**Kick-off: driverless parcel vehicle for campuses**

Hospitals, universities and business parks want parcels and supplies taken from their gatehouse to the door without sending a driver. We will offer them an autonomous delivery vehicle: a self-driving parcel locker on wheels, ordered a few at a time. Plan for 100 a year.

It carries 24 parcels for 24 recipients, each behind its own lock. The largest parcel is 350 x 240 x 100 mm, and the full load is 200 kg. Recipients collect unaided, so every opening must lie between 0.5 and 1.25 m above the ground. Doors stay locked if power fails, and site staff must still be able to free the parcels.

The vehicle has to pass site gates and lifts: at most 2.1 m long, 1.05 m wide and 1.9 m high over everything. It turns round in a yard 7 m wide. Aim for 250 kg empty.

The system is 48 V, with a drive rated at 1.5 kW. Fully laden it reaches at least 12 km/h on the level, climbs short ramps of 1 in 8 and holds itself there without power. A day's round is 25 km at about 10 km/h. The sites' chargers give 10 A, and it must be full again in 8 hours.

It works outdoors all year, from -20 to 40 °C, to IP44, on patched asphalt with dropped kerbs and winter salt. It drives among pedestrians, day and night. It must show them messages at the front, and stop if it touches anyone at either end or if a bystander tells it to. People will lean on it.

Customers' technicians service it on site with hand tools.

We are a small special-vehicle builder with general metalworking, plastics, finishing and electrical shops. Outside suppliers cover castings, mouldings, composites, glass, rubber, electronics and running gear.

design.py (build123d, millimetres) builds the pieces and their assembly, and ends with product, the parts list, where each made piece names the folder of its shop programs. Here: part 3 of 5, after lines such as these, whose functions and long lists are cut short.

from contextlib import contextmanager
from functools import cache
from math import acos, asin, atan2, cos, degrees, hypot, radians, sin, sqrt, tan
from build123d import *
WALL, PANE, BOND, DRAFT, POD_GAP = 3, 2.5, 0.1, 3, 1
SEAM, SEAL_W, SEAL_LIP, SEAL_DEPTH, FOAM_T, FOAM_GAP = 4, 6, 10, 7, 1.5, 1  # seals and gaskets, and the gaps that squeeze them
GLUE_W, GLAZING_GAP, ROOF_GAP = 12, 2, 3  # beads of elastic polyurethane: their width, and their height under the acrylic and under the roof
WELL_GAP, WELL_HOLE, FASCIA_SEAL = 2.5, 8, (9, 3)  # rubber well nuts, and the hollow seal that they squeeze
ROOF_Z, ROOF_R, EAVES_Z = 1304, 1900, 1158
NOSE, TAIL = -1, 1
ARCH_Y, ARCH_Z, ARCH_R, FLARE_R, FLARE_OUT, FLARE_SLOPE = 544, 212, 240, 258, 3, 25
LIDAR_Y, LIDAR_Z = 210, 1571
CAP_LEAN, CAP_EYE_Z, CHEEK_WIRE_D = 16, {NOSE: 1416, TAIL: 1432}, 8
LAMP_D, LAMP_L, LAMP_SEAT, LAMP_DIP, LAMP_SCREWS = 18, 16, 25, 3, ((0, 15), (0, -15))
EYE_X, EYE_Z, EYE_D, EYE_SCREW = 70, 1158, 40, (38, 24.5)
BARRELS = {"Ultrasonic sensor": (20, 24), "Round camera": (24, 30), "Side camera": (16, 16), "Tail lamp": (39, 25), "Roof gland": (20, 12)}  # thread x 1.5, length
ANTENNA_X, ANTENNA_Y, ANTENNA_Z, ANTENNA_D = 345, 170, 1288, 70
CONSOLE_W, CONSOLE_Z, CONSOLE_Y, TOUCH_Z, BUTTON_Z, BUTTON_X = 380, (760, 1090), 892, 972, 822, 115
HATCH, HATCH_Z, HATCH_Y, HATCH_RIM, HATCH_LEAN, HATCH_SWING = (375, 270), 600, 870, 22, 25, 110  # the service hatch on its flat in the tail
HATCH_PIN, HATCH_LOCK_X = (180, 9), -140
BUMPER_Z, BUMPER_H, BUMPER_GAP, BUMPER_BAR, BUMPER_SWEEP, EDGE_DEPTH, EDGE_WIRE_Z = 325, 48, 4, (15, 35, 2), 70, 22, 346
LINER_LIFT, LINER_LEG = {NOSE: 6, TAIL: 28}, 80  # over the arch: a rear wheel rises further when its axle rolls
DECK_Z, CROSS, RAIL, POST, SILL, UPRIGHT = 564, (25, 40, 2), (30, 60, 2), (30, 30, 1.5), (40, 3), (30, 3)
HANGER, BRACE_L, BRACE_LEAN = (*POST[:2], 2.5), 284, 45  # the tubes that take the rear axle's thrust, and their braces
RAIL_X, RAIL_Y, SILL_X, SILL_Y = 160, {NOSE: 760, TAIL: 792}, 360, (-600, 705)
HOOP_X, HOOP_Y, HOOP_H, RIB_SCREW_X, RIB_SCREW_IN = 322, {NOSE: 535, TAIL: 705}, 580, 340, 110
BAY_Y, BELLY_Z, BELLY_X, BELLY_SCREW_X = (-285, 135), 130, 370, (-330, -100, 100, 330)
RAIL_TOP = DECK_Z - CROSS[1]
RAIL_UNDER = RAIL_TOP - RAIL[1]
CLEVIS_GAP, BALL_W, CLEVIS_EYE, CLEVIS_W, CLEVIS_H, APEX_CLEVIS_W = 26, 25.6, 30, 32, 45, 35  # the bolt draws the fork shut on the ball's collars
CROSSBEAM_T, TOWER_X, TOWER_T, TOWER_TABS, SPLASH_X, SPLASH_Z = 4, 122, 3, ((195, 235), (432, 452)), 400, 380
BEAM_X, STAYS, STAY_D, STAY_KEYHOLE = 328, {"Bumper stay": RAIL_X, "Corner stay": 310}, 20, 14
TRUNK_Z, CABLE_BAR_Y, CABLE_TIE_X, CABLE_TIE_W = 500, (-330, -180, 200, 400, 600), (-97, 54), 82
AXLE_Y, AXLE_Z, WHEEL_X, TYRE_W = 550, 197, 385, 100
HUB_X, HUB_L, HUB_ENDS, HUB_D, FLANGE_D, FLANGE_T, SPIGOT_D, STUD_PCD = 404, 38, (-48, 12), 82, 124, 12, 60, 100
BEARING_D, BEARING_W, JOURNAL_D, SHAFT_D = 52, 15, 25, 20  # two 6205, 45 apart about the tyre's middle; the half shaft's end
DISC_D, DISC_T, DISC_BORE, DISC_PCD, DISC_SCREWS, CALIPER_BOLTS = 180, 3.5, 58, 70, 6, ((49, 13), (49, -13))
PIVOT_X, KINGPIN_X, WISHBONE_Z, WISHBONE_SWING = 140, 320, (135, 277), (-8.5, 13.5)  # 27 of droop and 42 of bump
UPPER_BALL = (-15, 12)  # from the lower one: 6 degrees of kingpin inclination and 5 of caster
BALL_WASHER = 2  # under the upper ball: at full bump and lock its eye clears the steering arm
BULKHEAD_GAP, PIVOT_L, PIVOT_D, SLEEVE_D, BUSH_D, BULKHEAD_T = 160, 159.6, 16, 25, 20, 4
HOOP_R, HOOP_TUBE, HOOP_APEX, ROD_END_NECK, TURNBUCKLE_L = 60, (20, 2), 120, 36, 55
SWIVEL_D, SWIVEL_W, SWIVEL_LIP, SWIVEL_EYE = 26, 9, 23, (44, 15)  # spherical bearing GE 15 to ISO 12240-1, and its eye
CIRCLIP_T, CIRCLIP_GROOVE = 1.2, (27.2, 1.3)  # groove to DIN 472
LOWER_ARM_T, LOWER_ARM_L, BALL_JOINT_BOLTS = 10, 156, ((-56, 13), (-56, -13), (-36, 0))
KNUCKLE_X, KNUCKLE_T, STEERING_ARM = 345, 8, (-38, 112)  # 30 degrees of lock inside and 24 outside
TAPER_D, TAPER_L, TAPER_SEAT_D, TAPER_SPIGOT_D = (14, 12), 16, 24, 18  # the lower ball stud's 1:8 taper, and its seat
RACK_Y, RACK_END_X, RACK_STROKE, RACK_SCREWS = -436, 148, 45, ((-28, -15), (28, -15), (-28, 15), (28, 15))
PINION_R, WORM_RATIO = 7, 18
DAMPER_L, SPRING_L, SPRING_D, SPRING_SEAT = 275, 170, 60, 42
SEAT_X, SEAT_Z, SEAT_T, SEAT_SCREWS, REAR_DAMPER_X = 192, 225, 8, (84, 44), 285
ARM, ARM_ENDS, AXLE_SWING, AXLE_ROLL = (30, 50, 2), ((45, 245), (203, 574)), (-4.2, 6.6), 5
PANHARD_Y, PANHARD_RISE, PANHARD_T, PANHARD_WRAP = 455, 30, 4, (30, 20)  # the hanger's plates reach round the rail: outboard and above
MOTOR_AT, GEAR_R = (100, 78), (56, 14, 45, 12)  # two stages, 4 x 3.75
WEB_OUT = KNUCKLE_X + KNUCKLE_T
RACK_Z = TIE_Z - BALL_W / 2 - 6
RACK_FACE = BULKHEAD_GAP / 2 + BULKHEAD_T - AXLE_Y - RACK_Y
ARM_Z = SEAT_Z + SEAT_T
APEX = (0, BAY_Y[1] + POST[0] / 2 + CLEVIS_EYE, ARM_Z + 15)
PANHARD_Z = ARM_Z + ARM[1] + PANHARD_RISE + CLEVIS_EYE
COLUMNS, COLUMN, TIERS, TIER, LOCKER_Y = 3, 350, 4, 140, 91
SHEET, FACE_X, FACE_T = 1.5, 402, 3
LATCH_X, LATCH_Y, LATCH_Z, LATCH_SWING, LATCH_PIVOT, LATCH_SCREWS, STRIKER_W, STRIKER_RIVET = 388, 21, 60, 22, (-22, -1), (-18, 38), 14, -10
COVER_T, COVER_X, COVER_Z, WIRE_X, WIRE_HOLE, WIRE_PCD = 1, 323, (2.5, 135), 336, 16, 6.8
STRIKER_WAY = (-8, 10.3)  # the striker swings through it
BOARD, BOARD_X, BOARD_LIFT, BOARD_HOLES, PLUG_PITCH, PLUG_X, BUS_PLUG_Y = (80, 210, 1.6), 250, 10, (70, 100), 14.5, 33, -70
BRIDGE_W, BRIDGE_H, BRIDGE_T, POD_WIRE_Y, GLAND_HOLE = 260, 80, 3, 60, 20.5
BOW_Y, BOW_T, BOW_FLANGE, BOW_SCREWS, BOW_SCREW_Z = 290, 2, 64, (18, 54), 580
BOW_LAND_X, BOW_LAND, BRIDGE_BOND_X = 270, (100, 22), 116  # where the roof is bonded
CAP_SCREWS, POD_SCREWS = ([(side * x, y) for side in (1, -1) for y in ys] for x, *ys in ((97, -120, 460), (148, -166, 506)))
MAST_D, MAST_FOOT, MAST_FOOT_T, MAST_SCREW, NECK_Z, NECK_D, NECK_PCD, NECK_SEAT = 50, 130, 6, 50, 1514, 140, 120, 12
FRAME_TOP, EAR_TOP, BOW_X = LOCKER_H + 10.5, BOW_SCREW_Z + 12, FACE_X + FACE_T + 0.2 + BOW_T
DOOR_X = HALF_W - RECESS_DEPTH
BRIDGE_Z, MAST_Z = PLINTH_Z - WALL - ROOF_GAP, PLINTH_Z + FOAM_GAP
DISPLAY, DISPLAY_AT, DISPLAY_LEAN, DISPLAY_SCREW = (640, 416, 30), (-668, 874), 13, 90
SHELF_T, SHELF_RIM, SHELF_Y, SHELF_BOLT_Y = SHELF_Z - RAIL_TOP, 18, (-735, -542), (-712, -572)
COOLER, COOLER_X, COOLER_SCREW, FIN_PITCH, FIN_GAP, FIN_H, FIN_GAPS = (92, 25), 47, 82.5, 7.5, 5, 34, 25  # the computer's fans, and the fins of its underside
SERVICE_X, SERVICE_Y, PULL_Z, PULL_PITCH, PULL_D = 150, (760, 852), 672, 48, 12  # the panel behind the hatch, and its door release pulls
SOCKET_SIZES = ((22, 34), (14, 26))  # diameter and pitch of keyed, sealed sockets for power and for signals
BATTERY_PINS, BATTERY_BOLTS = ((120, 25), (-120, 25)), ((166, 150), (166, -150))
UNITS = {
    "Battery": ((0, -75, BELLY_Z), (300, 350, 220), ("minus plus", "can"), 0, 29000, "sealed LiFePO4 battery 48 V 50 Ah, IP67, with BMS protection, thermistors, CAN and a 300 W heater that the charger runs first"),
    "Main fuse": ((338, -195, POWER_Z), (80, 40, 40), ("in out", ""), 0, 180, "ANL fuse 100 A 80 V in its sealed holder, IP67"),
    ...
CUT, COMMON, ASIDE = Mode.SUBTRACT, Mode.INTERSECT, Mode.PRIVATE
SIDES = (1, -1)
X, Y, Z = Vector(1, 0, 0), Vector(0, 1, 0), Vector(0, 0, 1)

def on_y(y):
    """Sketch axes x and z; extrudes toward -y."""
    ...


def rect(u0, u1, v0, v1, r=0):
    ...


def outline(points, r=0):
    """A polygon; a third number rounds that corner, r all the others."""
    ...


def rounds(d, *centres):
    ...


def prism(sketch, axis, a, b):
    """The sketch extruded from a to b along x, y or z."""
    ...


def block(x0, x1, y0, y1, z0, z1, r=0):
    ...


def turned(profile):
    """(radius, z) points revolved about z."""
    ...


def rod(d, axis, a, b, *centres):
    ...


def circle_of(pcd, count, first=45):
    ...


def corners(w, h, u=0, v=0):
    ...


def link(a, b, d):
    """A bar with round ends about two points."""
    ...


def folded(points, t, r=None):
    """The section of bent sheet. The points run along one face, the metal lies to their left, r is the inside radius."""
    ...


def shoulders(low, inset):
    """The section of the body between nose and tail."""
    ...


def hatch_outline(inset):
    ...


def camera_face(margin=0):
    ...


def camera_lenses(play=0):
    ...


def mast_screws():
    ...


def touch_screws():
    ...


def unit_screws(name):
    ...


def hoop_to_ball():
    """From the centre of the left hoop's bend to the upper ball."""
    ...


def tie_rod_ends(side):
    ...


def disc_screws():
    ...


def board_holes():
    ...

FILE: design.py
def make_lock_board():
    with BuildPart() as p:
        with BuildSketch():
            Rectangle(*BOARD[:2])
            add(rounds(3.2, *board_holes()), mode=CUT)
        extrude(amount=BOARD[2])
    return p.part


# ---------------------------------------------------------------- Sensor mast
def make_sensor_bridge():
    """A channel between the two roof bows, which close its ends."""
    x, top = BRIDGE_W / 2, BRIDGE_Z
    with BuildPart() as p:
        add(prism(folded([(x, top - BRIDGE_H), (x, top), (-x, top), (-x, top - BRIDGE_H)], BRIDGE_T), "y", LOCKER_Y - BOW_Y, LOCKER_Y + BOW_Y))
        add([rod(8.7, "z", top - 5, top, *mast_screws()), rod(22, "z", top - 5, top, *CAP_SCREWS), rod(44, "z", top - 5, top, (0, LIDAR_Y), (0, POD_WIRE_Y))], mode=CUT)
    return p.part


def bow_land(side):
    """The top of the flange that carries the roof beside the plinth."""
    r = ROOF_R - WALL - ROOF_GAP
    up = Vector(side * BOW_LAND_X, 0, sqrt(r * r - BOW_LAND_X**2))
    return Plane(up + (0, 0, ROOF_Z - ROOF_R), Y.cross(up), up)


def make_roof_bow():
    """Spans the locker under the roof, and leaves an arch for the cables. Its flanges are screwed to the face frames."""
    x, low, high, top = BOW_X, DECK_Z + FRAME_TOP, 1222, BRIDGE_Z
    web = [(x - 2 * BOW_T, low), (x - 2 * BOW_T, high), (x - 30, top)]
    arch = [(360, low - 5), (350, 1200, 20), (230, 1230, 40)]
    with BuildPart() as p:
        with BuildSketch(on_y(BOW_T)):
            add([shoulders(DECK_Z, WALL + ROOF_GAP), rect(-BRIDGE_W / 2 - 4, BRIDGE_W / 2 + 4, high, top, 4)])
            for half, mode in ((web, COMMON), (arch, CUT)):
                add(outline(half + [(-u, *rest) for u, *rest in half[::-1]]), mode=mode)
        extrude(amount=BOW_T)
        flange = prism(folded([(x - 10, 0), (x, 0), (x, BOW_FLANGE)], BOW_T), "z", low, high)
        add([flange, flange.mirror(Plane.YZ)])
        half, width = BOW_LAND[0] / 2, BOW_LAND[1]
        for land in map(bow_land, SIDES):
            add(land * block(-half - 3, half + 3, 0, BOW_T, -3 * BOW_T, 5), mode=CUT)
            add(land * prism(folded([(width, 0), (0, 0), (0, -10)], BOW_T), "x", -half, half))
        add([rod(6.6, "x", -x, x, *[(y, DECK_Z + BOW_SCREW_Z) for y in BOW_SCREWS]), prism(outline([(20, high), (BOW_FLANGE, high), (BOW_FLANGE, low + 25)]), "x", -x, x)], mode=CUT)
    return p.part


def make_bridge_bond():
    """Over 40 K the roof moves 0.9 mm at its ends, and 1.2 mm on the bows: 40% of the bead's height."""
    return block(-GLUE_W / 2, GLUE_W / 2, 10 - BOW_Y, BOW_Y - 10, 0, ROOF_GAP)


def make_bow_bond():
    with BuildPart() as p:
        with BuildSketch(Plane.XZ):
            add(rect(-BOW_LAND[0] / 2, BOW_LAND[0] / 2, 0, 2 * ROOF_GAP))
            add(rounds(2 * (ROOF_R - WALL), (0, ROOF_GAP + WALL - ROOF_R)), mode=COMMON)
        extrude(amount=GLUE_W / 2, both=True)
    return p.part


def make_mast_gasket():
    """The mast stands on the bridge, and this lets the roof move under its foot."""
    with BuildPart() as p:
        with BuildSketch():
            RectangleRounded(MAST_FOOT, MAST_FOOT, 12)
            add([rounds(2 * MAST_SCREW), rounds(9, *corners(2 * MAST_SCREW, 2 * MAST_SCREW))], mode=CUT)
        extrude(amount=FOAM_T)
    return p.part


def make_mast_foot():
    with BuildPart() as p:
        with BuildSketch():
            RectangleRounded(MAST_FOOT, MAST_FOOT, 12)
            add([rounds(40), rounds(6.6, *corners(2 * MAST_SCREW, 2 * MAST_SCREW))], mode=CUT)
        extrude(amount=MAST_FOOT_T)
    return p.part


def make_mast():
    length = NECK_Z - 8 - MAST_Z - MAST_FOOT_T
    return turned([(MAST_D / 2 - 3, 0), (MAST_D / 2, 0), (MAST_D / 2, length), (MAST_D / 2 - 3, length)])


def make_mast_head():
    with BuildPart() as p:
        with BuildSketch():
            Circle(NECK_D / 2 - 1)
            add([rounds(30), rounds(5, *circle_of(NECK_PCD, 3, 90))], mode=CUT)
        extrude(amount=8)
    return p.part


def neck_profiles():
    h = LIDAR_Z - NECK_Z
    return [(NECK_D / 2, 0), (NECK_D / 2, 22), (54, 42), (50, h), (0, h)], [(0, h - 8), (40, h - 8), (40, 0)]


def make_lidar_neck():
    outer, inner = neck_profiles()
    screws = circle_of(NECK_PCD, 3, 90)
    with BuildPart() as p:
        add(turned(outer + inner))
        add([rod(6.6, "z", 0, 80), rod(14, "z", 0, 80, (0, 28)), rod(5.5, "z", 0, 80, *screws), rod(10, "z", NECK_SEAT, 80, *screws), rod(4, "z", 0, 80, (30, 0), (-30, 0))], mode=CUT)
    return p.part


# ---------------------------------------------------------------- Bought units
def make_lidar_base():
    with BuildPart() as p:
        add(turned([(0, 0), (51.5, 0), (51.5, 18), (0, 18)]))
        add([rod(6, "z", 0, 11), rod(4, "z", 0, 7, (30, 0), (-30, 0))], mode=CUT)
    return p.part


def make_lidar_window():
    return turned([(47, 18), (50.5, 18), (50.5, 58), (47, 58)])


def make_lidar_lid():
    return turned([(0, 58), (51.5, 58), (51.5, 72, 5), (0, 72)])


def make_lidar_rotor():
    with BuildPart() as p:
        add(turned([(0, 18), (6, 18), (6, 21), (44, 21), (44, 55), (6, 55), (6, 58), (0, 58)]))
        add([block(-50, 50, -50, -32, 0, 80), rod(24, "y", -40, -28, (15, 38), (-15, 38))], mode=CUT)
    return p.part


def make_antenna():
    return turned([(0, 0), (ANTENNA_D / 2, 0), (ANTENNA_D / 2 - 2, 28, 9), (0, 28)])


def button(name, flange, proud, eye):
    """A round fitting with a threaded barrel, a flange, and a sunk face of diameter eye."""
    r, depth = BARRELS[name][0] / 2, BARRELS[name][1]
    return turned([(0, -depth), (r, -depth), (r, 0), (flange / 2, 0), (flange / 2, proud / 2), (flange / 2 - proud / 2, proud), (eye / 2 + 1, proud), (eye / 2, proud / 2), (0, proud * 0.7)])


def make_ultrasonic_sensor():
    return button("Ultrasonic sensor", 34, 5, 16)


def make_round_camera():
    return button("Round camera", 50, 10, 26)


def make_side_camera():
    return button("Side camera", 34, 5, 16)


def make_tail_lamp():
    return button("Tail lamp", 84, 12, 50)


def make_roof_gland():
    d, depth = BARRELS["Roof gland"]
    with BuildPart() as p:
        add([rod(d, "z", -depth, 24), hexagon(24, 0, 5), hexagon(24, 10, 20)])
        add(rod(11, "z", -depth, 24), mode=CUT)
    return p.part


def ring_nut(d):
    return ring(d, d + 8, 0, 5)


def make_camera_bar():
    x, y = EYE_SCREW
    with BuildPart() as p:
        add([prism(camera_face(0.5), "z", -24, 0), block(-x - 8, x + 8, 0, y + 5, -2, 0, 4), *[prism(lens, "z", 0, 16) for lens in camera_lenses()]])
        add([*[prism(lens, "z", 14, 16) for lens in camera_lenses(-10)], rod(3.2, "z", -5, 5, (x, y), (-x, y))], mode=CUT)
    return p.part


def make_lamp_module():
    """Optic, flange and finned heat sink. Six of 800 cd give 40 lux at 10 m through the lenses."""
    r = LAMP_D / 2
    fins = [point for z in (-18, -13, -8) for point in ((r + 1, z), (r + 1, z + 2), (5, z + 2), (5, z + 5))]
    with BuildPart() as p:
        add([turned([(0, -18), *fins, (r, -3), (r, LAMP_L - 1), (r - 1, LAMP_L), (0, LAMP_L)]), block(-r - 1, r + 1, -20, 20, -2, 0, 5)])
        add(rod(3.2, "z", -2, 0, *LAMP_SCREWS), mode=CUT)
    return p.part


def make_display():
    w, h, t = DISPLAY
    with BuildPart() as p:
        add(block(-w / 2, w / 2, -h / 2, h / 2, -t, 0, 4))
        add([rod(5, "x", side * w / 2, side * (w / 2 - 12), (DISPLAY_SCREW, -15), (-DISPLAY_SCREW, -15)) for side in SIDES], mode=CUT)
    return p.part


def make_touch_screen():
    with BuildPart() as p:
        add([block(-156, 156, -93, 93, -34, 0, 4), block(-171, 171, -85, 85, -14, -12, 4)])
        add(rod(4.5, "z", -20, 0, *[(x, z - TOUCH_Z) for x, z in touch_screws()]), mode=CUT)
    return p.part


def make_stop_button():
    return turned([(0, -40), (10, -40), (10, -14), (11, -14), (11, 0), (15, 0), (15, 8), (9, 8), (9, 14), (20, 14), (20, 24, 7), (0, 24)])


def make_charging_socket():
    return turned([(0, -26), (10, -26), (10, -14), (11, -14), (11, 0), (17, 0), (17, 3), (15, 3), (15, 16, 2), (0, 16)])


def make_release_pull():
    """A T handle for the cord of one column: 4 x 4.2 N at the latches' levers, and 32 N after the sheath's four bends. It is drawn fast to its guide"""
    with BuildPart() as p:
        add([turned([(0, -20), (4, -20), (4, -14), (PULL_D / 2, -14), (PULL_D / 2, 0), (3, 0), (3, 42), (0, 42)]), hexagon(17, 0, 5), rod(12, "y", -25, 25, (0, 42))])
    return p.part


def make_hatch_frame():
    """z points out from its seat on the tail."""
    x, z = HATCH_PIN
    with BuildPart() as p:
        add([prism(hatch_outline(0), "z", 0, 4), prism(hatch_outline(HATCH_RIM + 1), "z", -8, 0)])
        add([block(x - 4, x + 5, side * 80.2, side * 95, 4, z + 5) for side in SIDES])
        add([prism(hatch_outline(HATCH_RIM + 6), "z", -8, 4), rod(4.2, "y", -92, 92, HATCH_PIN)], mode=CUT)
    return p.part


def make_hatch_lid():
    x, z = HATCH_PIN
    with BuildPart() as p:
        add(prism(hatch_outline(14), "z", 4.1, z + 5))
        fillet(p.faces().sort_by(Axis.Z)[-1].edges(), 3)
        add(prism(hatch_outline(HATCH_RIM), "z", 0, z + 2), mode=CUT)
        add([rod(9, "y", -80, 80, HATCH_PIN), rod(4, "y", -91, 91, HATCH_PIN), block(x - 10, x, -80, 80, z - 3, z + 2), rod(26, "z", 0, z + 2, (HATCH_LOCK_X, 0))])
        add(rod(16.2, "z", 0, z + 5, (HATCH_LOCK_X, 0)), mode=CUT)
    return p.part


def make_hatch_lock():
    """The key turns its cam behind the frame."""
    top = HATCH_PIN[1] + 5.1
    with BuildPart() as p:
        add([turned([(0, -10), (10, -10), (10, -0.1), (8, -0.1), (8, top), (11, top), (10, top + 2), (0, top + 2)]), block(HATCH_RIM + 1 - HATCH[0] / 2 - HATCH_LOCK_X, 0, -8, 8, -10, -8.1, 3)])
        add(block(-1, 1, -4, 4, top - 4, top + 2), mode=CUT)
    return p.part


def make_flank_mount():
    """A rubber bobbin: it shears as the flank grows and shrinks with the weather."""
    h = DOOR_X - WALL - FACE_X - FACE_T
    return turned([(0, -8), (2.5, -8), (2.5, 0), (7.5, 0), (7.5, h), (2.5, h), (2.5, h - 8), (0, h - 8)])

def make_well_nut():
    """Its flange spaces two panels and lets them grow apart. The screw swells its sleeve behind the hole; it is drawn unswollen"""
    r = WELL_HOLE / 2
    return turned([(2, -10), (r - 0.5, -10), (r + 0.02, -9), (r + 0.02, 0), (5.5, 0), (5.5, WELL_GAP), (2.1, WELL_GAP), (2.1, -6), (2, -6)])


def make_panel_nut():
    return nut(22, 28, 5)


def make_speaker():
    return turned([(0, -22), (14, -22), (14, -12), (27, -3), (27, 0), (22, 0), (0, -8)])


def make_fan():
    with BuildPart() as p:
        add(block(-25, 25, -25, 25, -10, 0, 4))
        add([rod(47, "z", -10, 0), rod(3.3, "z", -10, 0, *corners(40, 40))], mode=CUT)
        add([rod(22, "z", -10, -1), *[Rot(0, 0, 72 * k) * Pos(17, 0, -5.5) * Rot(40, 0, 0) * block(-8, 7, -5, 5, -0.5, 0.5) for k in range(5)]])
    return p.part


def make_fan_guard():
    with BuildPart() as p:
        add([ring(d - 3, d, -1.5, 0) for d in (11, 23, 35, 47)] + [Rot(0, 0, 45 + 90 * k) * block(4.5, 28, -0.75, 0.75, -1.5, 0) for k in range(4)] + [rod(7, "z", -1.5, 0, *corners(40, 40))])
        add(rod(3.3, "z", -2, 0, *corners(40, 40)), mode=CUT)
    return p.part


def make_computer_fan():
    """It blows toward +z, and draws through a filter mat in a clip-on guard."""
    half, depth = COOLER[0] / 2, COOLER[1]
    with BuildPart() as p:
        add(block(-half, half, -half, half, -depth - 3, 0, 4))
        add([rod(2 * half - 4, "z", -depth - 3, 0), rod(3.5, "z", -12, 0, *corners(COOLER_SCREW, COOLER_SCREW))], mode=CUT)
        add([block(u - 1, u + 1, 1 - half, half - 1, -depth - 3, -depth) for u in range(-36, 37, 9)])
        add([rod(36, "z", -depth, -3), *[Rot(0, 0, 72 * k) * Pos(29, 0, -depth / 2) * Rot(40, 0, 0) * block(-14, 13, -11, 11, -0.6, 0.6) for k in range(5)]])
    return p.part


def make_cable_tie():
    """Through two slots of a cable bar, and over the cables; the origin is on the bar's underside."""
    half = CABLE_TIE_W / 2
    with BuildPart() as p:
        add([prism(rect(-half - 1.2, half + 1.2, -1.2, 11.2, 2), "y", -2.4, 2.4), block(-4, 4, -4, 4, -6, 0)])
        add(prism(rect(-half, half, 0, 10, 0.8), "y", -5, 5), mode=CUT)
    return p.part


@cache
def sockets(name):
    """The sockets of an electric unit, in rows from its rear edge: diameter, x and y in its own coordinates."""
    (l, w, _), found = UNITS[name][1], {}
    y = w / 2
    for names, (d, pitch) in zip(map(str.split, UNITS[name][2]), SOCKET_SIZES):
        count = (l - 5) // pitch
        for row in (names[k : k + count] for k in range(0, len(names), count)):
            found |= {use: (d, (n - (len(row) - 1) / 2) * pitch, y - pitch / 2) for n, use in enumerate(row)}
            y -= pitch
    return found


def battery_socket(use):
    """They are on its left side, over the handle: diameter, y and z."""
    return sockets("Battery")[use][0], -142 + 36 * list(sockets("Battery")).index(use), UNITS["Battery"][1][2] - 40


def make_battery():
    l, w, h = UNITS["Battery"][1]
    with BuildPart() as p:
        add([block(-l / 2, l / 2, -w / 2, w / 2, 0, h, 5), block(0, BATTERY_BOLTS[0][0] + 14, -w / 2, w / 2, 0, 4, 5)])
        add([rod(d, "x", l / 2, l / 2 + 8, (y, z)) for d, y, z in map(battery_socket, sockets("Battery"))])
        add(prism(folded([(l / 2, -70), (l / 2 + 40, -70), (l / 2 + 40, 70), (l / 2, 70)], 10), "z", h / 2 - 8, h / 2 + 8))
        add([Plane((-l / 2, y, z), z_dir=-X) * turned([(0, 0), (6, 0), (6, 8), (3, 16), (0, 16)]) for y, z in BATTERY_PINS])
        add(rod(9, "z", 0, 4, *BATTERY_BOLTS), mode=CUT)
    return p.part


def electric_unit(name):
    _, (l, w, h), _, fins, *_ = UNITS[name]
    free = min(y - d for d, _, y in sockets(name).values())
    with BuildPart(mode=ASIDE) as p:
        add(block(-l / 2, l / 2, -w / 2, w / 2, 0, h, 5))
        add([rod(d, "z", h, h + 8, (x, y)) for d, x, y in sockets(name).values()])
        if fins:
            add([block(u - 1.5, u + 1.5, 5 - w / 2, free, h, h + 10) for u in ((k - (fins - 1) / 2) * (l - 10) / fins for k in range(fins))])
        if name == "Brake actuator":  # fluid reservoir and motor
            add([rod(36, "z", h, h + 40, (-50, -16)), rod(40, "x", -10, 75, (-16, h + 10))])
        if name == "Isolator":  # its key faces the hatch
            add([rod(40, "y", w / 2, w / 2 + 6, (0, h / 2)), prism(rect(-5, 5, h / 2 - 20, h / 2 + 20, 3), "y", w / 2 + 6, w / 2 + 24)])
        if name == "Fuse box":  # and so does the cap over the fuses
            add(prism(rect(8 - l / 2, l / 2 - 8, 5, h - 5, 4), "y", w / 2, w / 2 + 8))
        if name == "Computer":
            gaps = [(k - (FIN_GAPS - 1) / 2) * FIN_PITCH for k in range(FIN_GAPS)]
            add([block(gaps[0] - FIN_GAP, gaps[-1] + FIN_GAP, -w, w, 0, 4), *[block(u - FIN_GAP / 2, u + FIN_GAP / 2, -w, w, 0, FIN_H) for u in gaps]], mode=CUT)
        add(rod(5, "z", 0, 16, *unit_screws(name)), mode=CUT)
    return p.part


def make_latch():
    """Gear-motor hook latch; the origin is the striker's."""
    front, eye = FACE_X - COVER_T - LATCH_X, WIRE_X + WIRE_PCD / 2 - LATCH_X
    with BuildPart() as p:
        add([block(-32, front, -12, 12, -24, 46), block(eye - 1.6, -32, -1.8, 1.8, 4, 6)])  # the release lever is drawn fast to the case
        add([block(-29, 10, -3.1, 3.1, -8, 20), block(-11, front, *STRIKER_WAY, -4, 2), rod(4.1, "y", -9, 9, LATCH_PIVOT),
             rod(3, "x", front - 7, front, *[(0, v) for v in LATCH_SCREWS]), rod(2.2, "z", 0, 10, (eye, 0))], mode=CUT)
    return p.part


def make_latch_bolt():
    """The hook. The door pulls through its pivot, so the motor has only friction to overcome, 11 N x 0.3 x 22 mm, and the return spring's 40 N mm."""
    x, z = LATCH_PIVOT
    with BuildPart() as p:
        add([prism(outline([(x, z), (-12, 1), (0.03, 1), (0.03, -5), (1, -5), (9, 3), (9, 7), (x + 6, 7), (x, z + 4)]), "y", -3, 3), rod(11, "y", -3, 3, LATCH_PIVOT), rod(4, "y", -8.9, 8.9, LATCH_PIVOT)])
    return p.part


def make_grommet():
    r = WIRE_HOLE / 2
    return turned([(r - 2.5, -2.5), (r - 0.5, -2.5), (r + 0.8, -0.8), (r + 0.8, 0), (r, 0), (r, 2), (r + 2, 2), (r + 2, 4), (r - 2.5, 4)])


def make_pod_grommet():
    r = CHEEK_WIRE_D / 2
    return turned([(1.6, -WALL - 2), (r - 0.5, -WALL - 2), (r + 0.8, -WALL - 0.6), (r + 0.8, -WALL), (r, -WALL), (r, 0), (r + 2, 0), (r + 2, 1.5), (1.6, 1.5)])


def make_rod_end():
    """The ball's bolt lies along z and the shank along x."""
    with BuildPart() as p:
        add([rod(30, "z", -5, 5), rod(12, "x", 22, ROD_END_NECK + 18), rod(11, "x", 12, 22)])  # the narrow ring lets it swing 27 degrees
        Sphere(11.05, mode=CUT)
    return p.part


def make_rod_end_ball():
    half = BALL_W / 2
    with BuildPart() as p:
        Sphere(11)
        add([turned([(r, side * z) for r, z in ((0, 0), (6.5, 0), (6.5, half - 3.4), (8.5, half - 1.4), (8.5, half - 0.8), (7.7, half), (0, half))]) for side in SIDES])
        Cylinder(5.025, BALL_W, mode=CUT)
    return p.part


def make_swivel_ring():
    with BuildPart() as p:
        Cylinder(SWIVEL_D / 2 + 0.012, SWIVEL_W)
        chamfer(p.edges().filter_by(GeomType.CIRCLE), 0.5)
        Sphere(11.05, mode=CUT)
    return p.part


def make_circlip():
    with BuildPart() as p:
        add(ring(SWIVEL_D - 3.5, CIRCLIP_GROOVE[0], 0, CIRCLIP_T))
        add(block(0, SWIVEL_D, -3, 3, 0, CIRCLIP_T), mode=CUT)
    return p.part


def make_ball_joint():
    """The origin is the ball's centre; the tongue lies under the lower arm."""
    with BuildPart() as p:
        add([rod(34, "z", -13, 6), prism(outline([(-68, -22), (0, -22, 12), (0, 22, 12), (-68, 22)], 6), "z", -13, -LOWER_ARM_T / 2)])
        Sphere(11.05, mode=CUT)
        add(rod(8.5, "z", -15, 0, *BALL_JOINT_BOLTS), mode=CUT)
    return p.part


def make_ball_stud():
    """A key in its tip holds it until the taper grips; the nut takes 30 N m. Hard braking, 2060 N at the ball, bends it with 100 MPa."""
    foot, (big, small) = BALL_W / 2, (d / 2 for d in TAPER_D)
    top, short = foot + TAPER_L, (big - small) / TAPER_L
    with BuildPart() as p:
        Sphere(11)
        add(turned([(0, 0), (big, 0), (big, foot), (small + short, top - 1), (5, top - 0.4), (5, top + 16), (4.5, top + 16.5), (0, top + 16.5)]))
        add(hexagon(5, top + 12, top + 17), mode=CUT)
    return p.part


def damper_eyes(end, side=1, swing=0):
    """Lower and upper eye of a coil-over, with the wishbone or axle raised by swing."""
    if end == NOSE:
        top, z = Vector(RAIL_X, -AXLE_Y, RAIL_UNDER - CLEVIS_EYE), WISHBONE_Z[0] + LOWER_ARM_T / 2 + CLEVIS_EYE
        lean, pivot = Vector(1, 0, 0), Axis((PIVOT_X, 0, WISHBONE_Z[0]), (0, -1, 0))
    else:
        top, z = Vector(REAR_DAMPER_X, HOOP_Y[TAIL] - CROSS[0] / 2, RAIL_TOP - CLEVIS_EYE), ARM_Z + CLEVIS_EYE
        lean, pivot = Vector(0, -1, 0), Axis(APEX, (1, 0, 0))
    low = Vector(top.X, top.Y, z) + lean * sqrt(DAMPER_L**2 - (top.Z - z) ** 2)
    low = pivot.position + (low - pivot.position).rotate(Axis((0, 0, 0), pivot.direction), swing)
    return [Vector(side * eye.X, eye.Y, eye.Z) for eye in (low, top)]


def damper_stroke(end):
    """How far it closes and opens; the bump rubber takes the load long before the end."""
    swings = WISHBONE_SWING if end == NOSE else AXLE_SWING
    return [abs((b - a).length - DAMPER_L) for a, b in (damper_eyes(end, 1, swing) for swing in swings[::-1])]


def damper_body(end):
    """The origin is the lower eye, z points to the upper one, and the bolts lie along y."""
    closes, opens = damper_stroke(end)
    with BuildPart(mode=ASIDE) as p:
        add(turned([(0, 95), (16, 95), (16, 190), (18, 190), (18, 230), (9, 234), (9, DAMPER_L - 11.5), (0, DAMPER_L - 11.5)]))
        add(rod(30, "y", -6, 6, (0, DAMPER_L)))
        add([rod(12.1, "z", 0, 150), rod(26.1, "z", 145 - opens, 155 + closes)], mode=CUT)
        with Locations((0, 0, DAMPER_L)):
            Sphere(11.05, rotation=(90, 0, 0), mode=CUT)
    return p.part


def make_front_damper():
    return damper_body(NOSE)


def make_rear_damper():
    return damper_body(TAIL)


def make_damper_rod():
    with BuildPart() as p:
        add(turned([(0, 11.5), (9, 11.5), (9, SPRING_SEAT - 10), (SPRING_D / 2, SPRING_SEAT - 4), (SPRING_D / 2, SPRING_SEAT), (18, SPRING_SEAT), (18, SPRING_SEAT + 6),
                    (6, SPRING_SEAT + 6), (6, 145), (13, 145), (13, 155), (0, 155)]))
        add(rod(30, "y", -6, 6))
        Sphere(11.05, rotation=(90, 0, 0), mode=CUT)
    return p.part


def make_bump_rubber():
    """Cellular polyurethane, on the damper's rod."""
    return turned([(6, 0), (15, 0), (15, 9), (12.5, 12), (14.5, 15), (14.5, 21), (11.5, 24), (13, 27), (10, 36), (6, 36)])


def make_spring_collar():
    return turned([(18, 0), (SPRING_D / 2, 0), (SPRING_D / 2, 10), (18, 10)])


def make_tyre_valve():
    """Angled clamp-in valve; the origin is the middle of its seal, and the stem points out of the wheel along y."""
    with BuildPart() as p:
        add([turned([(0, -13), (5, -13), (5, -3), (8, -3), (8, 0), (4, 0), (4, 13), (0, 13)]), rod(7.5, "y", 0, 28, (0, -8))])
    return p.part


def make_caliper():
    """In a wheel end's coordinates, with x forward. It slides on its pins to find the disc; the pads are drawn pushed back"""
    inner, disc = WEB_OUT - HUB_X, -HUB_L - DISC_T
    with BuildPart() as p:
        add([block(64, 100, -30, 30, disc - 20, disc + 16, 10), block(41, 70, -23, 23, inner, disc - 1, 6)])
        add([rod(DISC_D + 4, "z", disc - 1, 1 - HUB_L), rod(8, "z", inner, disc, *CALIPER_BOLTS)], mode=CUT)
    return p.part


# The steering gear, about the middle of its rack
PINION_Y, WORM_Z = 9 + PINION_R, 62
WORM_Y = PINION_Y + 35


def make_rack_housing():
    with BuildPart() as p:
        add([rod(36, "x", -55, 55), block(-40, 40, RACK_FACE, 0, -25, 25), rod(34, "z", -22, 50, (0, PINION_Y)), rod(68, "z", WORM_Z - 16, WORM_Z + 16, (0, PINION_Y)), rod(30, "x", -30, 40, (WORM_Y, WORM_Z))])
        add([rod(18.1, "x", -60, 60), rod(2 * PINION_R + 0.1, "z", -16, WORM_Z + 12, (0, PINION_Y)), rod(58, "z", WORM_Z - 9, WORM_Z + 9, (0, PINION_Y)),
             rod(16.1, "x", -24, 45, (WORM_Y, WORM_Z)), rod(8, "y", RACK_FACE, RACK_FACE + 15, *RACK_SCREWS)], mode=CUT)
        add(block(-RACK_STROKE - 4, RACK_STROKE + 4, -4.1, 4.1, -14, 0), mode=CUT)  # the ends of this slot are the steering's stops
    return p.part


def make_rack_bar():
    with BuildPart() as p:
        add([rod(18, "x", -RACK_END_X - 14, RACK_END_X + 14), block(-4, 4, -4, 4, -13.5, 0)])
        add([block(side * (RACK_END_X - 20), side * 200, -10, 10, 6, 10) for side in SIDES] + [rod(10, "z", -10, 10, (RACK_END_X, 0), (-RACK_END_X, 0))], mode=CUT)
    return p.part


def make_rack_boot():
    return turned([(9.1, 55)] + [(19 - 4 * (k % 2), 55 + 3.5 * k) for k in range(9)] + [(12, 86), (9.1, 86)])


def make_steering_pinion():
    return turned([(0, -16), (PINION_R - 0.05, -16), (PINION_R - 0.05, WORM_Z - 7), (26.9, WORM_Z - 7), (26.9, WORM_Z + 7), (PINION_R - 0.05, WORM_Z + 7), (PINION_R - 0.05, WORM_Z + 12), (0, WORM_Z + 12)])


def make_steering_motor():
    return turned([(8.05, 40), (34, 40), (34, 150, 5), (0, 150), (0, 140), (8.05, 140), (8.05, 132), (20.5, 132), (20.5, 53), (8.05, 53)])


def make_steering_rotor():
    return turned([(0, -24), (8, -24), (8, 55), (20, 55), (20, 130), (8, 130), (8, 140), (0, 140)])


# The transaxle, about the middle of the rear axle
def countershaft_at():
    return tuple(Vector(MOTOR_AT).normalized() * (GEAR_R[0] + GEAR_R[1]))[:2]


def make_axle_housing():
    lay, pad = countershaft_at(), SEAT_Z - AXLE_Z
    with BuildPart() as p:
        add([prism(link((0, 0), MOTOR_AT, 128), "x", -50, 50), rod(150, "x", -44, 44), prism(link((0, 0), MOTOR_AT, 144), "x", -6, 6), rod(50, "x", -WEB_OUT, WEB_OUT)])
        for side in SIDES:
            add([block(side * (SEAT_X - 54), side * (REAR_DAMPER_X + 20), -33, 33, 5, pad), prism(rect(-62, 0, -24, 24, 10), "x", side * KNUCKLE_X, side * WEB_OUT)])
            add([rod(8, "z", pad - 18, pad, *corners(*SEAT_SCREWS, side * SEAT_X)), rod(9, "x", side * 340, side * 360, *[(-u, v) for u, v in CALIPER_BOLTS]),
                 rod(40.1, "x", side * 325, side * 340)], mode=CUT)
        add([rod(25.1, "x", -400, 400), rod(120, "x", -38, 38), rod(98, "x", -38, 38, lay), rod(32, "x", -38, 38, MOTOR_AT), rod(15.1, "x", -46, 46, lay), rod(17.1, "x", -50, 50, MOTOR_AT)], mode=CUT)
    return p.part


def make_half_shaft():
    """In a wheel end's coordinates."""
    with BuildPart() as p:
        add(turned([(0, 4 - HUB_X), (12.5, 4 - HUB_X), (12.5, 325 - HUB_X), (20, 325 - HUB_X), (20, 340 - HUB_X), (12.5, 340 - HUB_X), (12.5, HUB_ENDS[0]),
                    (SHAFT_D / 2 - 0.01, HUB_ENDS[0]), (SHAFT_D / 2 - 0.01, -1), (8, -1), (8, 23), (6.5, 24.5), (0, 24.5)]))
        add(prism(link((0, -30), (0, -8), 6), "x", 6.5, 12), mode=CUT)
    return p.part


def make_key():
    return prism(link((0, -30), (0, -8), 6), "x", 6.5, 12.5)


def make_differential():
    return turned([(12.55, -38), (22, -38), (22, -21), (36, -12), (36, 12), (GEAR_R[0] - 0.1, 12), (GEAR_R[0] - 0.1, 34), (20, 34), (20, 38), (12.55, 38)])


def make_countershaft():
    return turned([(0, -46), (7.5, -46), (7.5, -37), (GEAR_R[2] - 0.3, -37), (GEAR_R[2] - 0.3, -23), (7.5, -23), (7.5, 11), (GEAR_R[1], 11), (GEAR_R[1], 35), (7.5, 35), (7.5, 46), (0, 46)])


def make_drive_rotor():
    return turned([(0, -85), (8.5, -85), (8.5, -37), (GEAR_R[3], -37), (GEAR_R[3], -22), (8.5, -22), (8.5, 75), (33, 75), (33, 175), (8.5, 175), (8.5, 204), (0, 204)])


def make_drive_motor():
    with BuildPart() as p:
        ribs = [point for z in range(66, 186, 12) for point in ((58, z), (62, z), (62, z + 6), (58, z + 6))]
        add(turned([(8.55, 50), (63, 50), (63, 60), (58, 60), *ribs, (58, 196), (8.55, 196), (8.55, 178), (33.5, 178), (33.5, 72), (8.55, 72)]))
        add(block(50, 76, -24, 24, 80, 140))  # terminal box
    return p.part


def make_parking_brake():
    with BuildPart() as p:
        add(turned([(8.55, -50), (8.55, -85), (0, -85), (0, -95), (48, -95, 4), (48, -58), (54, -58), (54, -50)]))
        add([rod(8, "y", -100, -44, (0, -76)), rod(16, "y", -115, -85, (0, -76))])  # the hand release, reached from under the tail
    return p.part


def make_motor_encoder():
    return turned([(8.55, 196), (26, 196), (26, 209, 2), (0, 209), (0, 204), (8.55, 204)])


# ---------------------------------------------------------------- Standard parts
HEX = {8: (13, 6.8, 9.2), 10: (16, 8.4, 11.4), 12: (18, 6, 0), 16: (24, 14.8, 19.6)}
BUTTON_HEAD = {3: (5.7, 1.65, 2), 4: (7.6, 2.2, 2.5), 5: (9.5, 2.75, 3), 6: (10.5, 3.3, 4), 8: (14, 4.4, 5)}
CAP_HEAD = {5: (8.5, 5, 4), 6: (10, 6, 5), 8: (13, 8, 6), 10: (16, 10, 8)}
PAN_HEAD = {2.9: (5.5, 2.4, 2), 4.2: (8, 3.5, 3)}


def hexagon(flats, z0, z1):
    return prism(outline(circle_of(flats / cos(radians(30)), 6, 0)), "z", z0, z1)


def ring(bore, d, z0, z1):
    return turned([(bore / 2, z0), (d / 2, z0), (d / 2, z1), (bore / 2, z1)])


def nut(d, flats, h, collar=0):
    with BuildPart(mode=ASIDE) as p:
        add([hexagon(flats, 0, h), rod(0.85 * flats, "z", 0, collar or h)])
        add(rod(d, "z", 0, collar or h), mode=CUT)
    return p.part


def screw(kind, d, length):
    with BuildPart(mode=ASIDE) as p:
        tip = (0.4, 0.8 * d) if kind == "TAPPING" else (d / 2 - 0.4, 0.4)
        add(turned([(0, -length), (tip[0], -length), (d / 2, tip[1] - length), (d / 2, 0), (0, 0)]))
        if kind == "ISO4017":
            add(hexagon(HEX[d][0], 0, 0.64 * d))
        else:
            across, h, key = {"ISO7380": BUTTON_HEAD, "ISO4762": CAP_HEAD, "TAPPING": PAN_HEAD}[kind][d]
            dome = [(across / 2, 0.9 * h), (0.45 * across, h)] if kind == "ISO4762" else [(across / 2, 0.2 * h), (0.4 * across, 0.6 * h), (0.25 * across, h)]
            add(turned([(0, 0), (across / 2, 0), *dome, (0, h)]))
            add(hexagon(key, 0.45 * h, h), mode=CUT)
    return p.part


def make_bearing_outer_ring():
    return turned([(16.85, 0.3), (22, 0.3), (22, 0), (BEARING_D / 2, 0), (BEARING_D / 2, BEARING_W), (22, BEARING_W), (22, BEARING_W - 0.3), (16.85, BEARING_W - 0.3)])


def make_spindle_nut():
    with BuildPart() as p:
        add(turned([(10, 0), (16, 0), (16, 6), (14, 6), (14, 9.6), (10, 9.6)]))
        add([Rot(0, 0, 90 * k) * block(14, 17, -2.5, 2.5, 0, 6) for k in range(4)], mode=CUT)
    return p.part


def make_diamond_pin():
    """Its head is relieved along x, toward the round dowel, so that it only clocks the lidar"""
    with BuildPart() as p:
        add(turned([(0, 6), (1.95, 6), (1.95, 11.4), (1.4, 12), (0, 12)]))
        add(prism(outline([(1.5, 0), (0, 2.9), (-1.5, 0), (0, -2.9)]), "z", 6, 12), mode=COMMON)
        add(turned([(0, 0), (1.6, 0), (2.005, 0.4), (2.005, 6), (0, 6)]))
    return p.part


def make_striker_rivet():
    head = [(1.5, 0), (2.6, 0), (2.2, 0.8), (1.2, 1.5), (0, 1.8)]
    return turned([(r, -3.5 - z) for r, z in head[::-1]] + head)


def clinch_nut(d, across, h, shank):
    return turned([(d / 2, -0.9), (shank / 2, -0.9), (shank / 2, 0), (across / 2, 0), (across / 2, h), (d / 2, h)])


# ---------------------------------------------------------------- Where each copy goes, in the order of assembly
# Every screw that goes into metal without a locking nut or jam nut is set in medium threadlocker.
HAND, END = {1: "left", -1: "right"}, {NOSE: "front", TAIL: "rear"}
PLACES, BODIES, ORDER = {}, {"frame": []}, [[]]
JOINS, JOINTS, LOOPS, STOPS, COUPLES, COILS, BENDS, DRIVES, WHEELS, CABLES = ([] for _ in range(10))


def xyz(v):
    return [round(c, 4) for c in Vector(v)]


def at(origin, z=Z, x=None):
    return Location(Plane(origin, x, z) if x is not None else Plane(origin, z_dir=z))


def spot(place, *point):
    return (place * Pos(*point)).position


def way_of(place, axis=Z):
    return spot(place, *axis) - place.position


def copy_of(name, place, body="frame"):
    PLACES.setdefault(name, []).append(place)
    BODIES.setdefault(body, []).append(f"{name}-{len(PLACES[name])}")
    return BODIES[body][-1]


def step(names, way, travel):
    """way: the direction that they come from, or a list of moves from their place outward."""
    ORDER[-1].append({"put": names, **({"path": [xyz(move) for move in way]} if isinstance(way, list) else {"from": xyz(way), "travel": travel})})
    return names


def join(copy, **kinds):
    JOINS.extend([copy, other, kind] for kind, others in kinds.items() for other in ([others] if isinstance(others, str) else others))
    return copy


def fit_all(name, places, way=None, travel=60, body="frame", **kinds):
    """One step. Unless a way is given, the copies come along their own z."""
    return step([join(copy_of(name, place, body), **kinds) for place in places], way_of(places[0]) if way is None else way, travel)


def fit(name, place, way=None, travel=60, body="frame", **kinds):
    return fit_all(name, [place], way, travel, body, **kinds)[0]


def fit_unit(parts, way, travel=60):
    return step([copy_of(*part) for part in parts], way, travel)


@contextmanager
def group(name, way, travel=None):
    ORDER.append([])
    yield
    steps = ORDER.pop()
    ORDER[-1].append({"group": name, "steps": steps})
    step(["@" + name], way, travel)


def joint(name, kind, on, moves, point, axis, **words):
    JOINTS.append({"name": name, "type": kind, "on": on, "moves": moves, "at": xyz(point), "axis": xyz(axis), **words})


def geared(follows, drive, ratio, *between):
    """Gears inside a bought unit; they are drawn to their pitch circles, without teeth"""
    COUPLES.append({"follows": follows, "drive": drive, "ratio": ratio, "between": between, "unit": True})


FLIP = Rot(180, 0, 0)


def clevis_at(eye, opens, bolt):
    return at(Vector(eye) - opens * CLEVIS_EYE, opens, bolt.cross(opens))


def bolt_through(point, way, body, grip=CLEVIS_W, reach=()):
    """An M10 bolt that comes from way, and its locking nut; reach: the nut's moves from the bolt's tip to the open."""
    length = 50 if grip > CLEVIS_W else 45
    fit(f"Bolt M10x{length}", at(Vector(point) + way * (grip / 2), way), None, length + 1, body)
    fit("Lock nut M10", at(Vector(point) - way * (grip / 2), -way), [way * -17, *reach] if reach else None, length - grip + 1, body)


def rod_end(eye, bolt, shank, body, ball_body, neck=ROD_END_NECK, hand=""):
    place = at(eye, bolt, shank)
    fit("Jam nut M12" + hand, at(Vector(eye) + shank * neck, -shank, bolt.cross(shank)), None, 30, body)
    return fit_unit([("Rod end" + hand, place, body), ("Rod end ball" + hand, place, ball_body)], -shank)


def fit_swivel(eye, place, body, ball_body):
    join(fit_unit([("Swivel ring", place, body), ("Swivel ball", place, ball_body)], way_of(place), 30)[0], press=eye)
    fit("Circlip", place * Pos(0, 0, SWIVEL_W / 2), None, 30, body, snap=eye)


def weld_frame():
    rails = dict(zip(SIDES, fit_all("Main rail", [at((s * RAIL_X, -RAIL_Y[NOSE], RAIL_TOP - RAIL[1] / 2), Y, X) for s in SIDES], Z)))
    hoops = {end: end * (HOOP_Y[end] - CROSS[0] / 2) for end in SIDES}
    cross = fit_all("Cross member", [at((-SILL_X, y, DECK_Z - CROSS[1] / 2), X, Y) for y in (hoops[NOSE], hoops[TAIL], *BAY_Y)], Z, weld=rails.values())
    for s in SIDES:
        sill = fit("Sill", at((s * SILL_X, SILL_Y[s < 0], DECK_Z), Y * s, X * s), X * s, weld=cross)
        fit_all("Liner bracket", [liner_at(s, end) for end in SIDES], -Z, 150, weld=sill)
    for end in SIDES:
        plate = fit("Crossbeam", at((0, end * RAIL_Y[end], 0), Z, X * -end), Y * end, weld=rails.values())
        fit("Bumper beam", at((-BEAM_X, end * (RAIL_Y[end] + CROSSBEAM_T + CROSS[1] / 2), BUMPER_Z), X, Z * -end), Y * end, weld=plate)
        posts = [fit("Upright", at((s * HOOP_X, end * HOOP_Y[end], DECK_Z + HOOP_H * (s == end)), Z * (-s * end), X * s), Z, weld=cross[end > 0]) for s in SIDES]
        fit("Hoop bar", at((-HOOP_X, end * (HOOP_Y[end] - POST[0] / 2), DECK_Z + HOOP_H - POST[1] / 2), X, Y), Z, weld=posts)
    for s, post in zip(SIDES, posts):
        fit("Display arm", at((s * (HOOP_X - 1) - 1, 0, 0), X, Y), -Y, 300, weld=post)
    fit("Service panel", Pos(), Z, 700, weld=rails.values())
    with group("tower", -Z, 200):
        back, front = (at((0, k * (BULKHEAD_GAP + BULKHEAD_T) / 2 + BULKHEAD_T / 2 - AXLE_Y, 0), -Y, X) for k in SIDES)
        plate = fit("Bulkhead", back, weld=rails.values())
        webs = fit_all("Tower web", [at((s * TOWER_X, -AXLE_Y, 0), X * s, Y * s) for s in SIDES], -Y, weld=plate)
        fit("Bulkhead", front, weld=[*webs, *rails.values()])
    fit_all("Cable bar", [Pos(0, y, TRUNK_Z - 6) for y in CABLE_BAR_Y], Z, 100, weld=rails.values())
    guards = []
    for y, inward in zip(BAY_Y, SIDES):
        hangers = [fit("Bay hanger", at((s * RAIL_X, y, RAIL_UNDER), -Z, X), None, 400, weld=rails[s]) for s in SIDES]
        beam = fit("Bay beam", at((-BELLY_X, y, BELLY_Z + POST[1] / 2), X, Y), -Z, weld=hangers)
        guards.append(fit("Splash guard", at((0, y + inward * POST[0] / 2, 0), Z, X * inward), -Z, 300, weld=[beam, *hangers]))
        fit_all("Rivet nut M8", [at((x, y, BELLY_Z), -Z) for x in BELLY_SCREW_X], crimp=beam)
    fit("Power shelf", Pos(), X, 300, weld=guards)
    beam = fit("Pivot beam", at((POST[0] / 2 - RAIL_X, BAY_Y[1], APEX[2]), X, Y), Y, 700, weld=hangers)
    fit("Apex clevis", clevis_at(APEX, Y, X), None, 700, weld=beam)
    up = Y.rotate(Axis.X, BRACE_LEAN)
    for s, hanger in zip(SIDES, hangers):
        fit("Pivot brace", at((s * RAIL_X, BAY_Y[1] + HANGER[1] / 2, RAIL_UNDER - BRACE_L * up.Z), up, up.cross(X)), up.cross(X), 400, weld=[hanger, rails[s]])
    fit_all("Panhard hanger", [at((-RAIL_X, PANHARD_Y + k * (CLEVIS_GAP + PANHARD_T) / 2, PANHARD_Z), -Y, X) for k in SIDES], [X * -40, Z * -450], weld=rails[-1])
    for s in SIDES:
        fit("Clevis", clevis_at(damper_eyes(NOSE, s)[1], -Z, Y), None, 400, weld=rails[s])
        fit("Clevis", clevis_at(damper_eyes(TAIL, s)[1], -Z, X), None, 450, weld=cross[1])
    for s in SIDES:
        fit_all("Rivet nut M8", [Pos(s * RAIL_X, y, RAIL_TOP) for y in SHELF_BOLT_Y], crimp=rails[s])


def liner_at(side, end):
    return at((0, end * ARCH_Y, ARCH_Z + ARCH_R + LINER_LIFT[end]), Z, X * side)


def hang_coil_over(end, side, carrier):
    name, (low, top), bolt = f"{HAND[side]} {END[end]} damper", damper_eyes(end, side), Y if end == NOSE else X * side
    up = (top - low).normalized()
    place = at(low, up, bolt.cross(up))
    with group(name, -up, 400):
        unit = fit_unit([(END[end].title() + " damper", place, name), ("Damper rod", place, name + " rod"), ("Damper ball", at(top, bolt)), ("Damper ball", at(low, bolt), carrier),
                         ("Bump rubber", place * Pos(0, 0, SPRING_SEAT + 6), name + " rod")], up)
        spring = fit(END[end].title() + " spring", place * Pos(0, 0, SPRING_SEAT), up, 250)
        fit("Spring collar", place * Pos(0, 0, SPRING_SEAT + SPRING_L), up, 80, name)
    bolt_through(top, bolt, "frame")
    joint(name + " eye", "ball", "frame", name, top, up)
    joint(name + " stroke", "slide", name, name + " rod", low, up)
    LOOPS.append({"between": [name + " rod", carrier], "at": xyz(low), "axis": xyz(bolt), "type": "ball"})
    COILS.append({"copy": spring, "from": [name + " rod", xyz(low + up * SPRING_SEAT)], "to": [name, xyz(low + up * (SPRING_SEAT + SPRING_L))]})
    BENDS.append([unit[-1], unit[0]])
    return unit[:2]


def wheel_end(side, end):
    return at((side * HUB_X, end * AXLE_Y, AXLE_Z), X * side, -Y)


def fit_hub(side, end, carrier):
    place, wheel, out = wheel_end(side, end), f"{HAND[side]} {END[end]} wheel", X * side
    with group(wheel + " hub", out, 120):
        hub_copy = fit(END[end].title() + " hub", place, out, 60, wheel)
        if end == NOSE:
            for z, way in ((HUB_ENDS[0], -out), (HUB_ENDS[1] - BEARING_W, out)):
                rings = fit_unit([("Bearing inner ring", place * Pos(0, 0, z), carrier), ("Bearing outer ring", place * Pos(0, 0, z), wheel)], way)
                join(rings[1], press=hub_copy)
                if z == HUB_ENDS[0]:
                    fit("Bearing spacer", place * Pos(0, 0, z + BEARING_W), out, 60, carrier)
        fit_all("Wheel stud", [place * Pos(u, v, -FLANGE_T) * FLIP for u, v in circle_of(STUD_PCD, 4)], body=wheel, travel=70)
        fit("Brake disc", place * Pos(0, 0, -HUB_L - DISC_T), -out, 60, wheel)
        fit_all("Cap screw M6x16", [place * Pos(u, v, -HUB_L - DISC_T) * FLIP for u, v in disc_screws()], body=wheel)
    if end == NOSE:
        fit("Spindle nut", place * Pos(0, 0, HUB_ENDS[1]), out, 60, carrier)
    else:
        fit("Washer M16", place, out, 60, wheel)
        fit("Lock nut M16", place * Pos(0, 0, 3), out, 60, wheel)
    fit("Caliper", place, -Y, 100, carrier)
    fit_all("Cap screw M8x16", [place * Pos(u, v, KNUCKLE_X - HUB_X) * FLIP for u, v in CALIPER_BOLTS], None, 20, carrier)


def fit_steering_gear():
    centre = Vector(0, RACK_Y, RACK_Z)
    worm = at(centre + (0, WORM_Y, WORM_Z), X, Z)
    with group("steering gear", [Y * 20, Z * -300]):
        housing, bar, pinion, motor, rotor = fit_unit([("Rack housing", Pos(centre)), ("Rack bar", Pos(centre), "rack"), ("Steering pinion", Pos(centre + Y * PINION_Y), "steering pinion"),
                                                       ("Steering motor", worm), ("Steering rotor", worm, "steering rotor")], Y)
        for s in SIDES:
            fit("Rack boot", at(centre, X * s), None, 150)
    fit_all("Bolt M8x16", [at((x, BULKHEAD_GAP / 2 - AXLE_Y, centre.Z + z), -Y) for x, z in RACK_SCREWS], None, 30)
    joint("steering rack", "slide", "frame", "rack", centre, X, range=[-RACK_STROKE, RACK_STROKE])
    STOPS.extend({"joint": "steering rack", "at": k * RACK_STROKE, "between": [bar, housing]} for k in SIDES)
    joint("steering pinion", "hinge", "frame", "steering pinion", centre + Y * PINION_Y, Z)
    joint("steering rotor", "hinge", "frame", "steering rotor", worm.position, X)
    geared("steering pinion", "steering rack", degrees(1 / PINION_R), pinion, bar)
    geared("steering rotor", "steering pinion", WORM_RATIO, rotor, pinion)
    DRIVES.append({"joint": "steering rack", "by": [motor, rotor], "rated": 1400, "peak": 2800, "speed": 50})  # 0.8 N m x 18 x 0.7 on a 7 mm pinion


def upper_ball(side):
    return Vector(side * (KINGPIN_X + UPPER_BALL[0]), UPPER_BALL[1] - AXLE_Y, WISHBONE_Z[1])


def hang_wishbone(side, upper):
    body, out = f"{HAND[side]} {('lower', 'upper')[upper]} wishbone", X * side
    place = at((side * PIVOT_X, -AXLE_Y, WISHBONE_Z[upper]), Z, out)
    with group(body, out if upper else -Z, 300):
        sleeve = fit("Pivot sleeve", at(place.position, Y), Z, 60, body)
        if upper:
            hoop = fit("Wishbone hoop", place, out, 60, body, weld=sleeve)
            seat = at(upper_ball(side), Z, Vector(side * hoop_to_ball().X, hoop_to_ball().Y))
            fit_swivel(fit("Wishbone eye", seat, out, 60, body, weld=hoop), seat, body, HAND[side] + " knuckle")
        else:
            plate = fit("Lower arm", place, out, 60, body, weld=sleeve)
            fit("Clevis", clevis_at(damper_eyes(NOSE, side)[0], Z, Y), Z, 60, body, weld=plate)
        for k in SIDES:
            fit("Pivot bush", at(place.position + Y * (k * (PIVOT_L / 2 - 3)), Y * k), None, 60, body, press=sleeve)
        fit("Pivot pin", at(place.position, Y), Y, 180)
    for k in SIDES:
        fit("Bolt M10x20", at(place.position + Y * (k * (BULKHEAD_GAP / 2 + BULKHEAD_T)), Y * k), None, 22)
    joint(body, "hinge", "frame", body, place.position, Y * -side, **({} if upper else {"range": WISHBONE_SWING}))
    return body


def build_front_corner(side):
    knuckle_body, tie, out = HAND[side] + " knuckle", HAND[side] + " tie rod", X * side
    low, high = Vector(side * KINGPIN_X, -AXLE_Y, WISHBONE_Z[0]), upper_ball(side)
    upper = hang_wishbone(side, True)
    damper = hang_coil_over(NOSE, side, HAND[side] + " lower wishbone")
    lower = hang_wishbone(side, False)
    bolt_through(damper_eyes(NOSE, side)[0], Y, lower)
    STOPS.extend({"joint": lower, "at": swing, "between": damper} for swing in WISHBONE_SWING)
    with group(knuckle_body, out, 150):
        plate = fit(HAND[side].title() + " knuckle", Pos(low.X, low.Y, AXLE_Z), out, 60, knuckle_body)
        fit("Taper seat", Pos(low + Z * (BALL_W / 2)), [Z * 20, Y * -100], body=knuckle_body, weld=plate)
        fit("Spindle", wheel_end(side, NOSE), out, 60, knuckle_body, weld=plate)
    inner, outer = tie_rod_ends(side)
    along, neck = (outer - inner).normalized(), ((outer - inner).length - TURNBUCKLE_L) / 2
    with group(tie, [out * 15, Y * 80]):
        fit("Tie rod", at(inner + along * neck, along, Y), Z, 60, tie)
        rod_end(inner, Z, along, tie, "rack", neck, " LH")
        rod_end(outer, Z, -along, tie, knuckle_body, neck)
    ball = at(low, Z, out)
    fit_unit([("Ball joint", ball, lower), ("Ball stud", ball, knuckle_body)], -Z)
    for name, z in (("Washer M10", 0), ("Lock nut M10", 2)):
        fit(name, ball * Pos(0, 0, BALL_W / 2 + TAPER_L + z), [Z * 18, Y * -100, out * 200], body=knuckle_body)
    fit_all("Bolt M8x30", [ball * Pos(x, y, -13) * FLIP for x, y in BALL_JOINT_BOLTS], body=lower)
    fit_all("Lock nut M8", [ball * Pos(x, y, LOWER_ARM_T / 2) for x, y in BALL_JOINT_BOLTS], Z, 14, lower)
    fit("Washer M10", Pos(high - Z * (BALL_W / 2 + BALL_WASHER)), out, 150, knuckle_body)
    for eye, way, stack, reach in ((high, Z, KNUCKLE_T + BALL_WASHER, (Y * -100, out * 200)), (outer, -Z, KNUCKLE_T, ())):
        bolt_through(eye - way * (stack / 2), way, knuckle_body, BALL_W + stack, reach)
    fit("Bolt M10x40", at(inner + Z * (BALL_W / 2)), [Z * 100, out * 400], body="rack")
    joint(HAND[side] + " steering pivot", "ball", lower, knuckle_body, low, (high - low).normalized())
    joint(tie, "ball", "rack", tie, inner, along)
    LOOPS.extend({"between": [body, knuckle_body], "at": xyz(eye), "axis": xyz(Z), "type": "ball"} for body, eye in ((upper, high), (tie, outer)))
    joint(HAND[side] + " front wheel", "hinge", knuckle_body, HAND[side] + " front wheel", (side * WHEEL_X, -AXLE_Y, AXLE_Z), X)
    fit_hub(side, NOSE, knuckle_body)
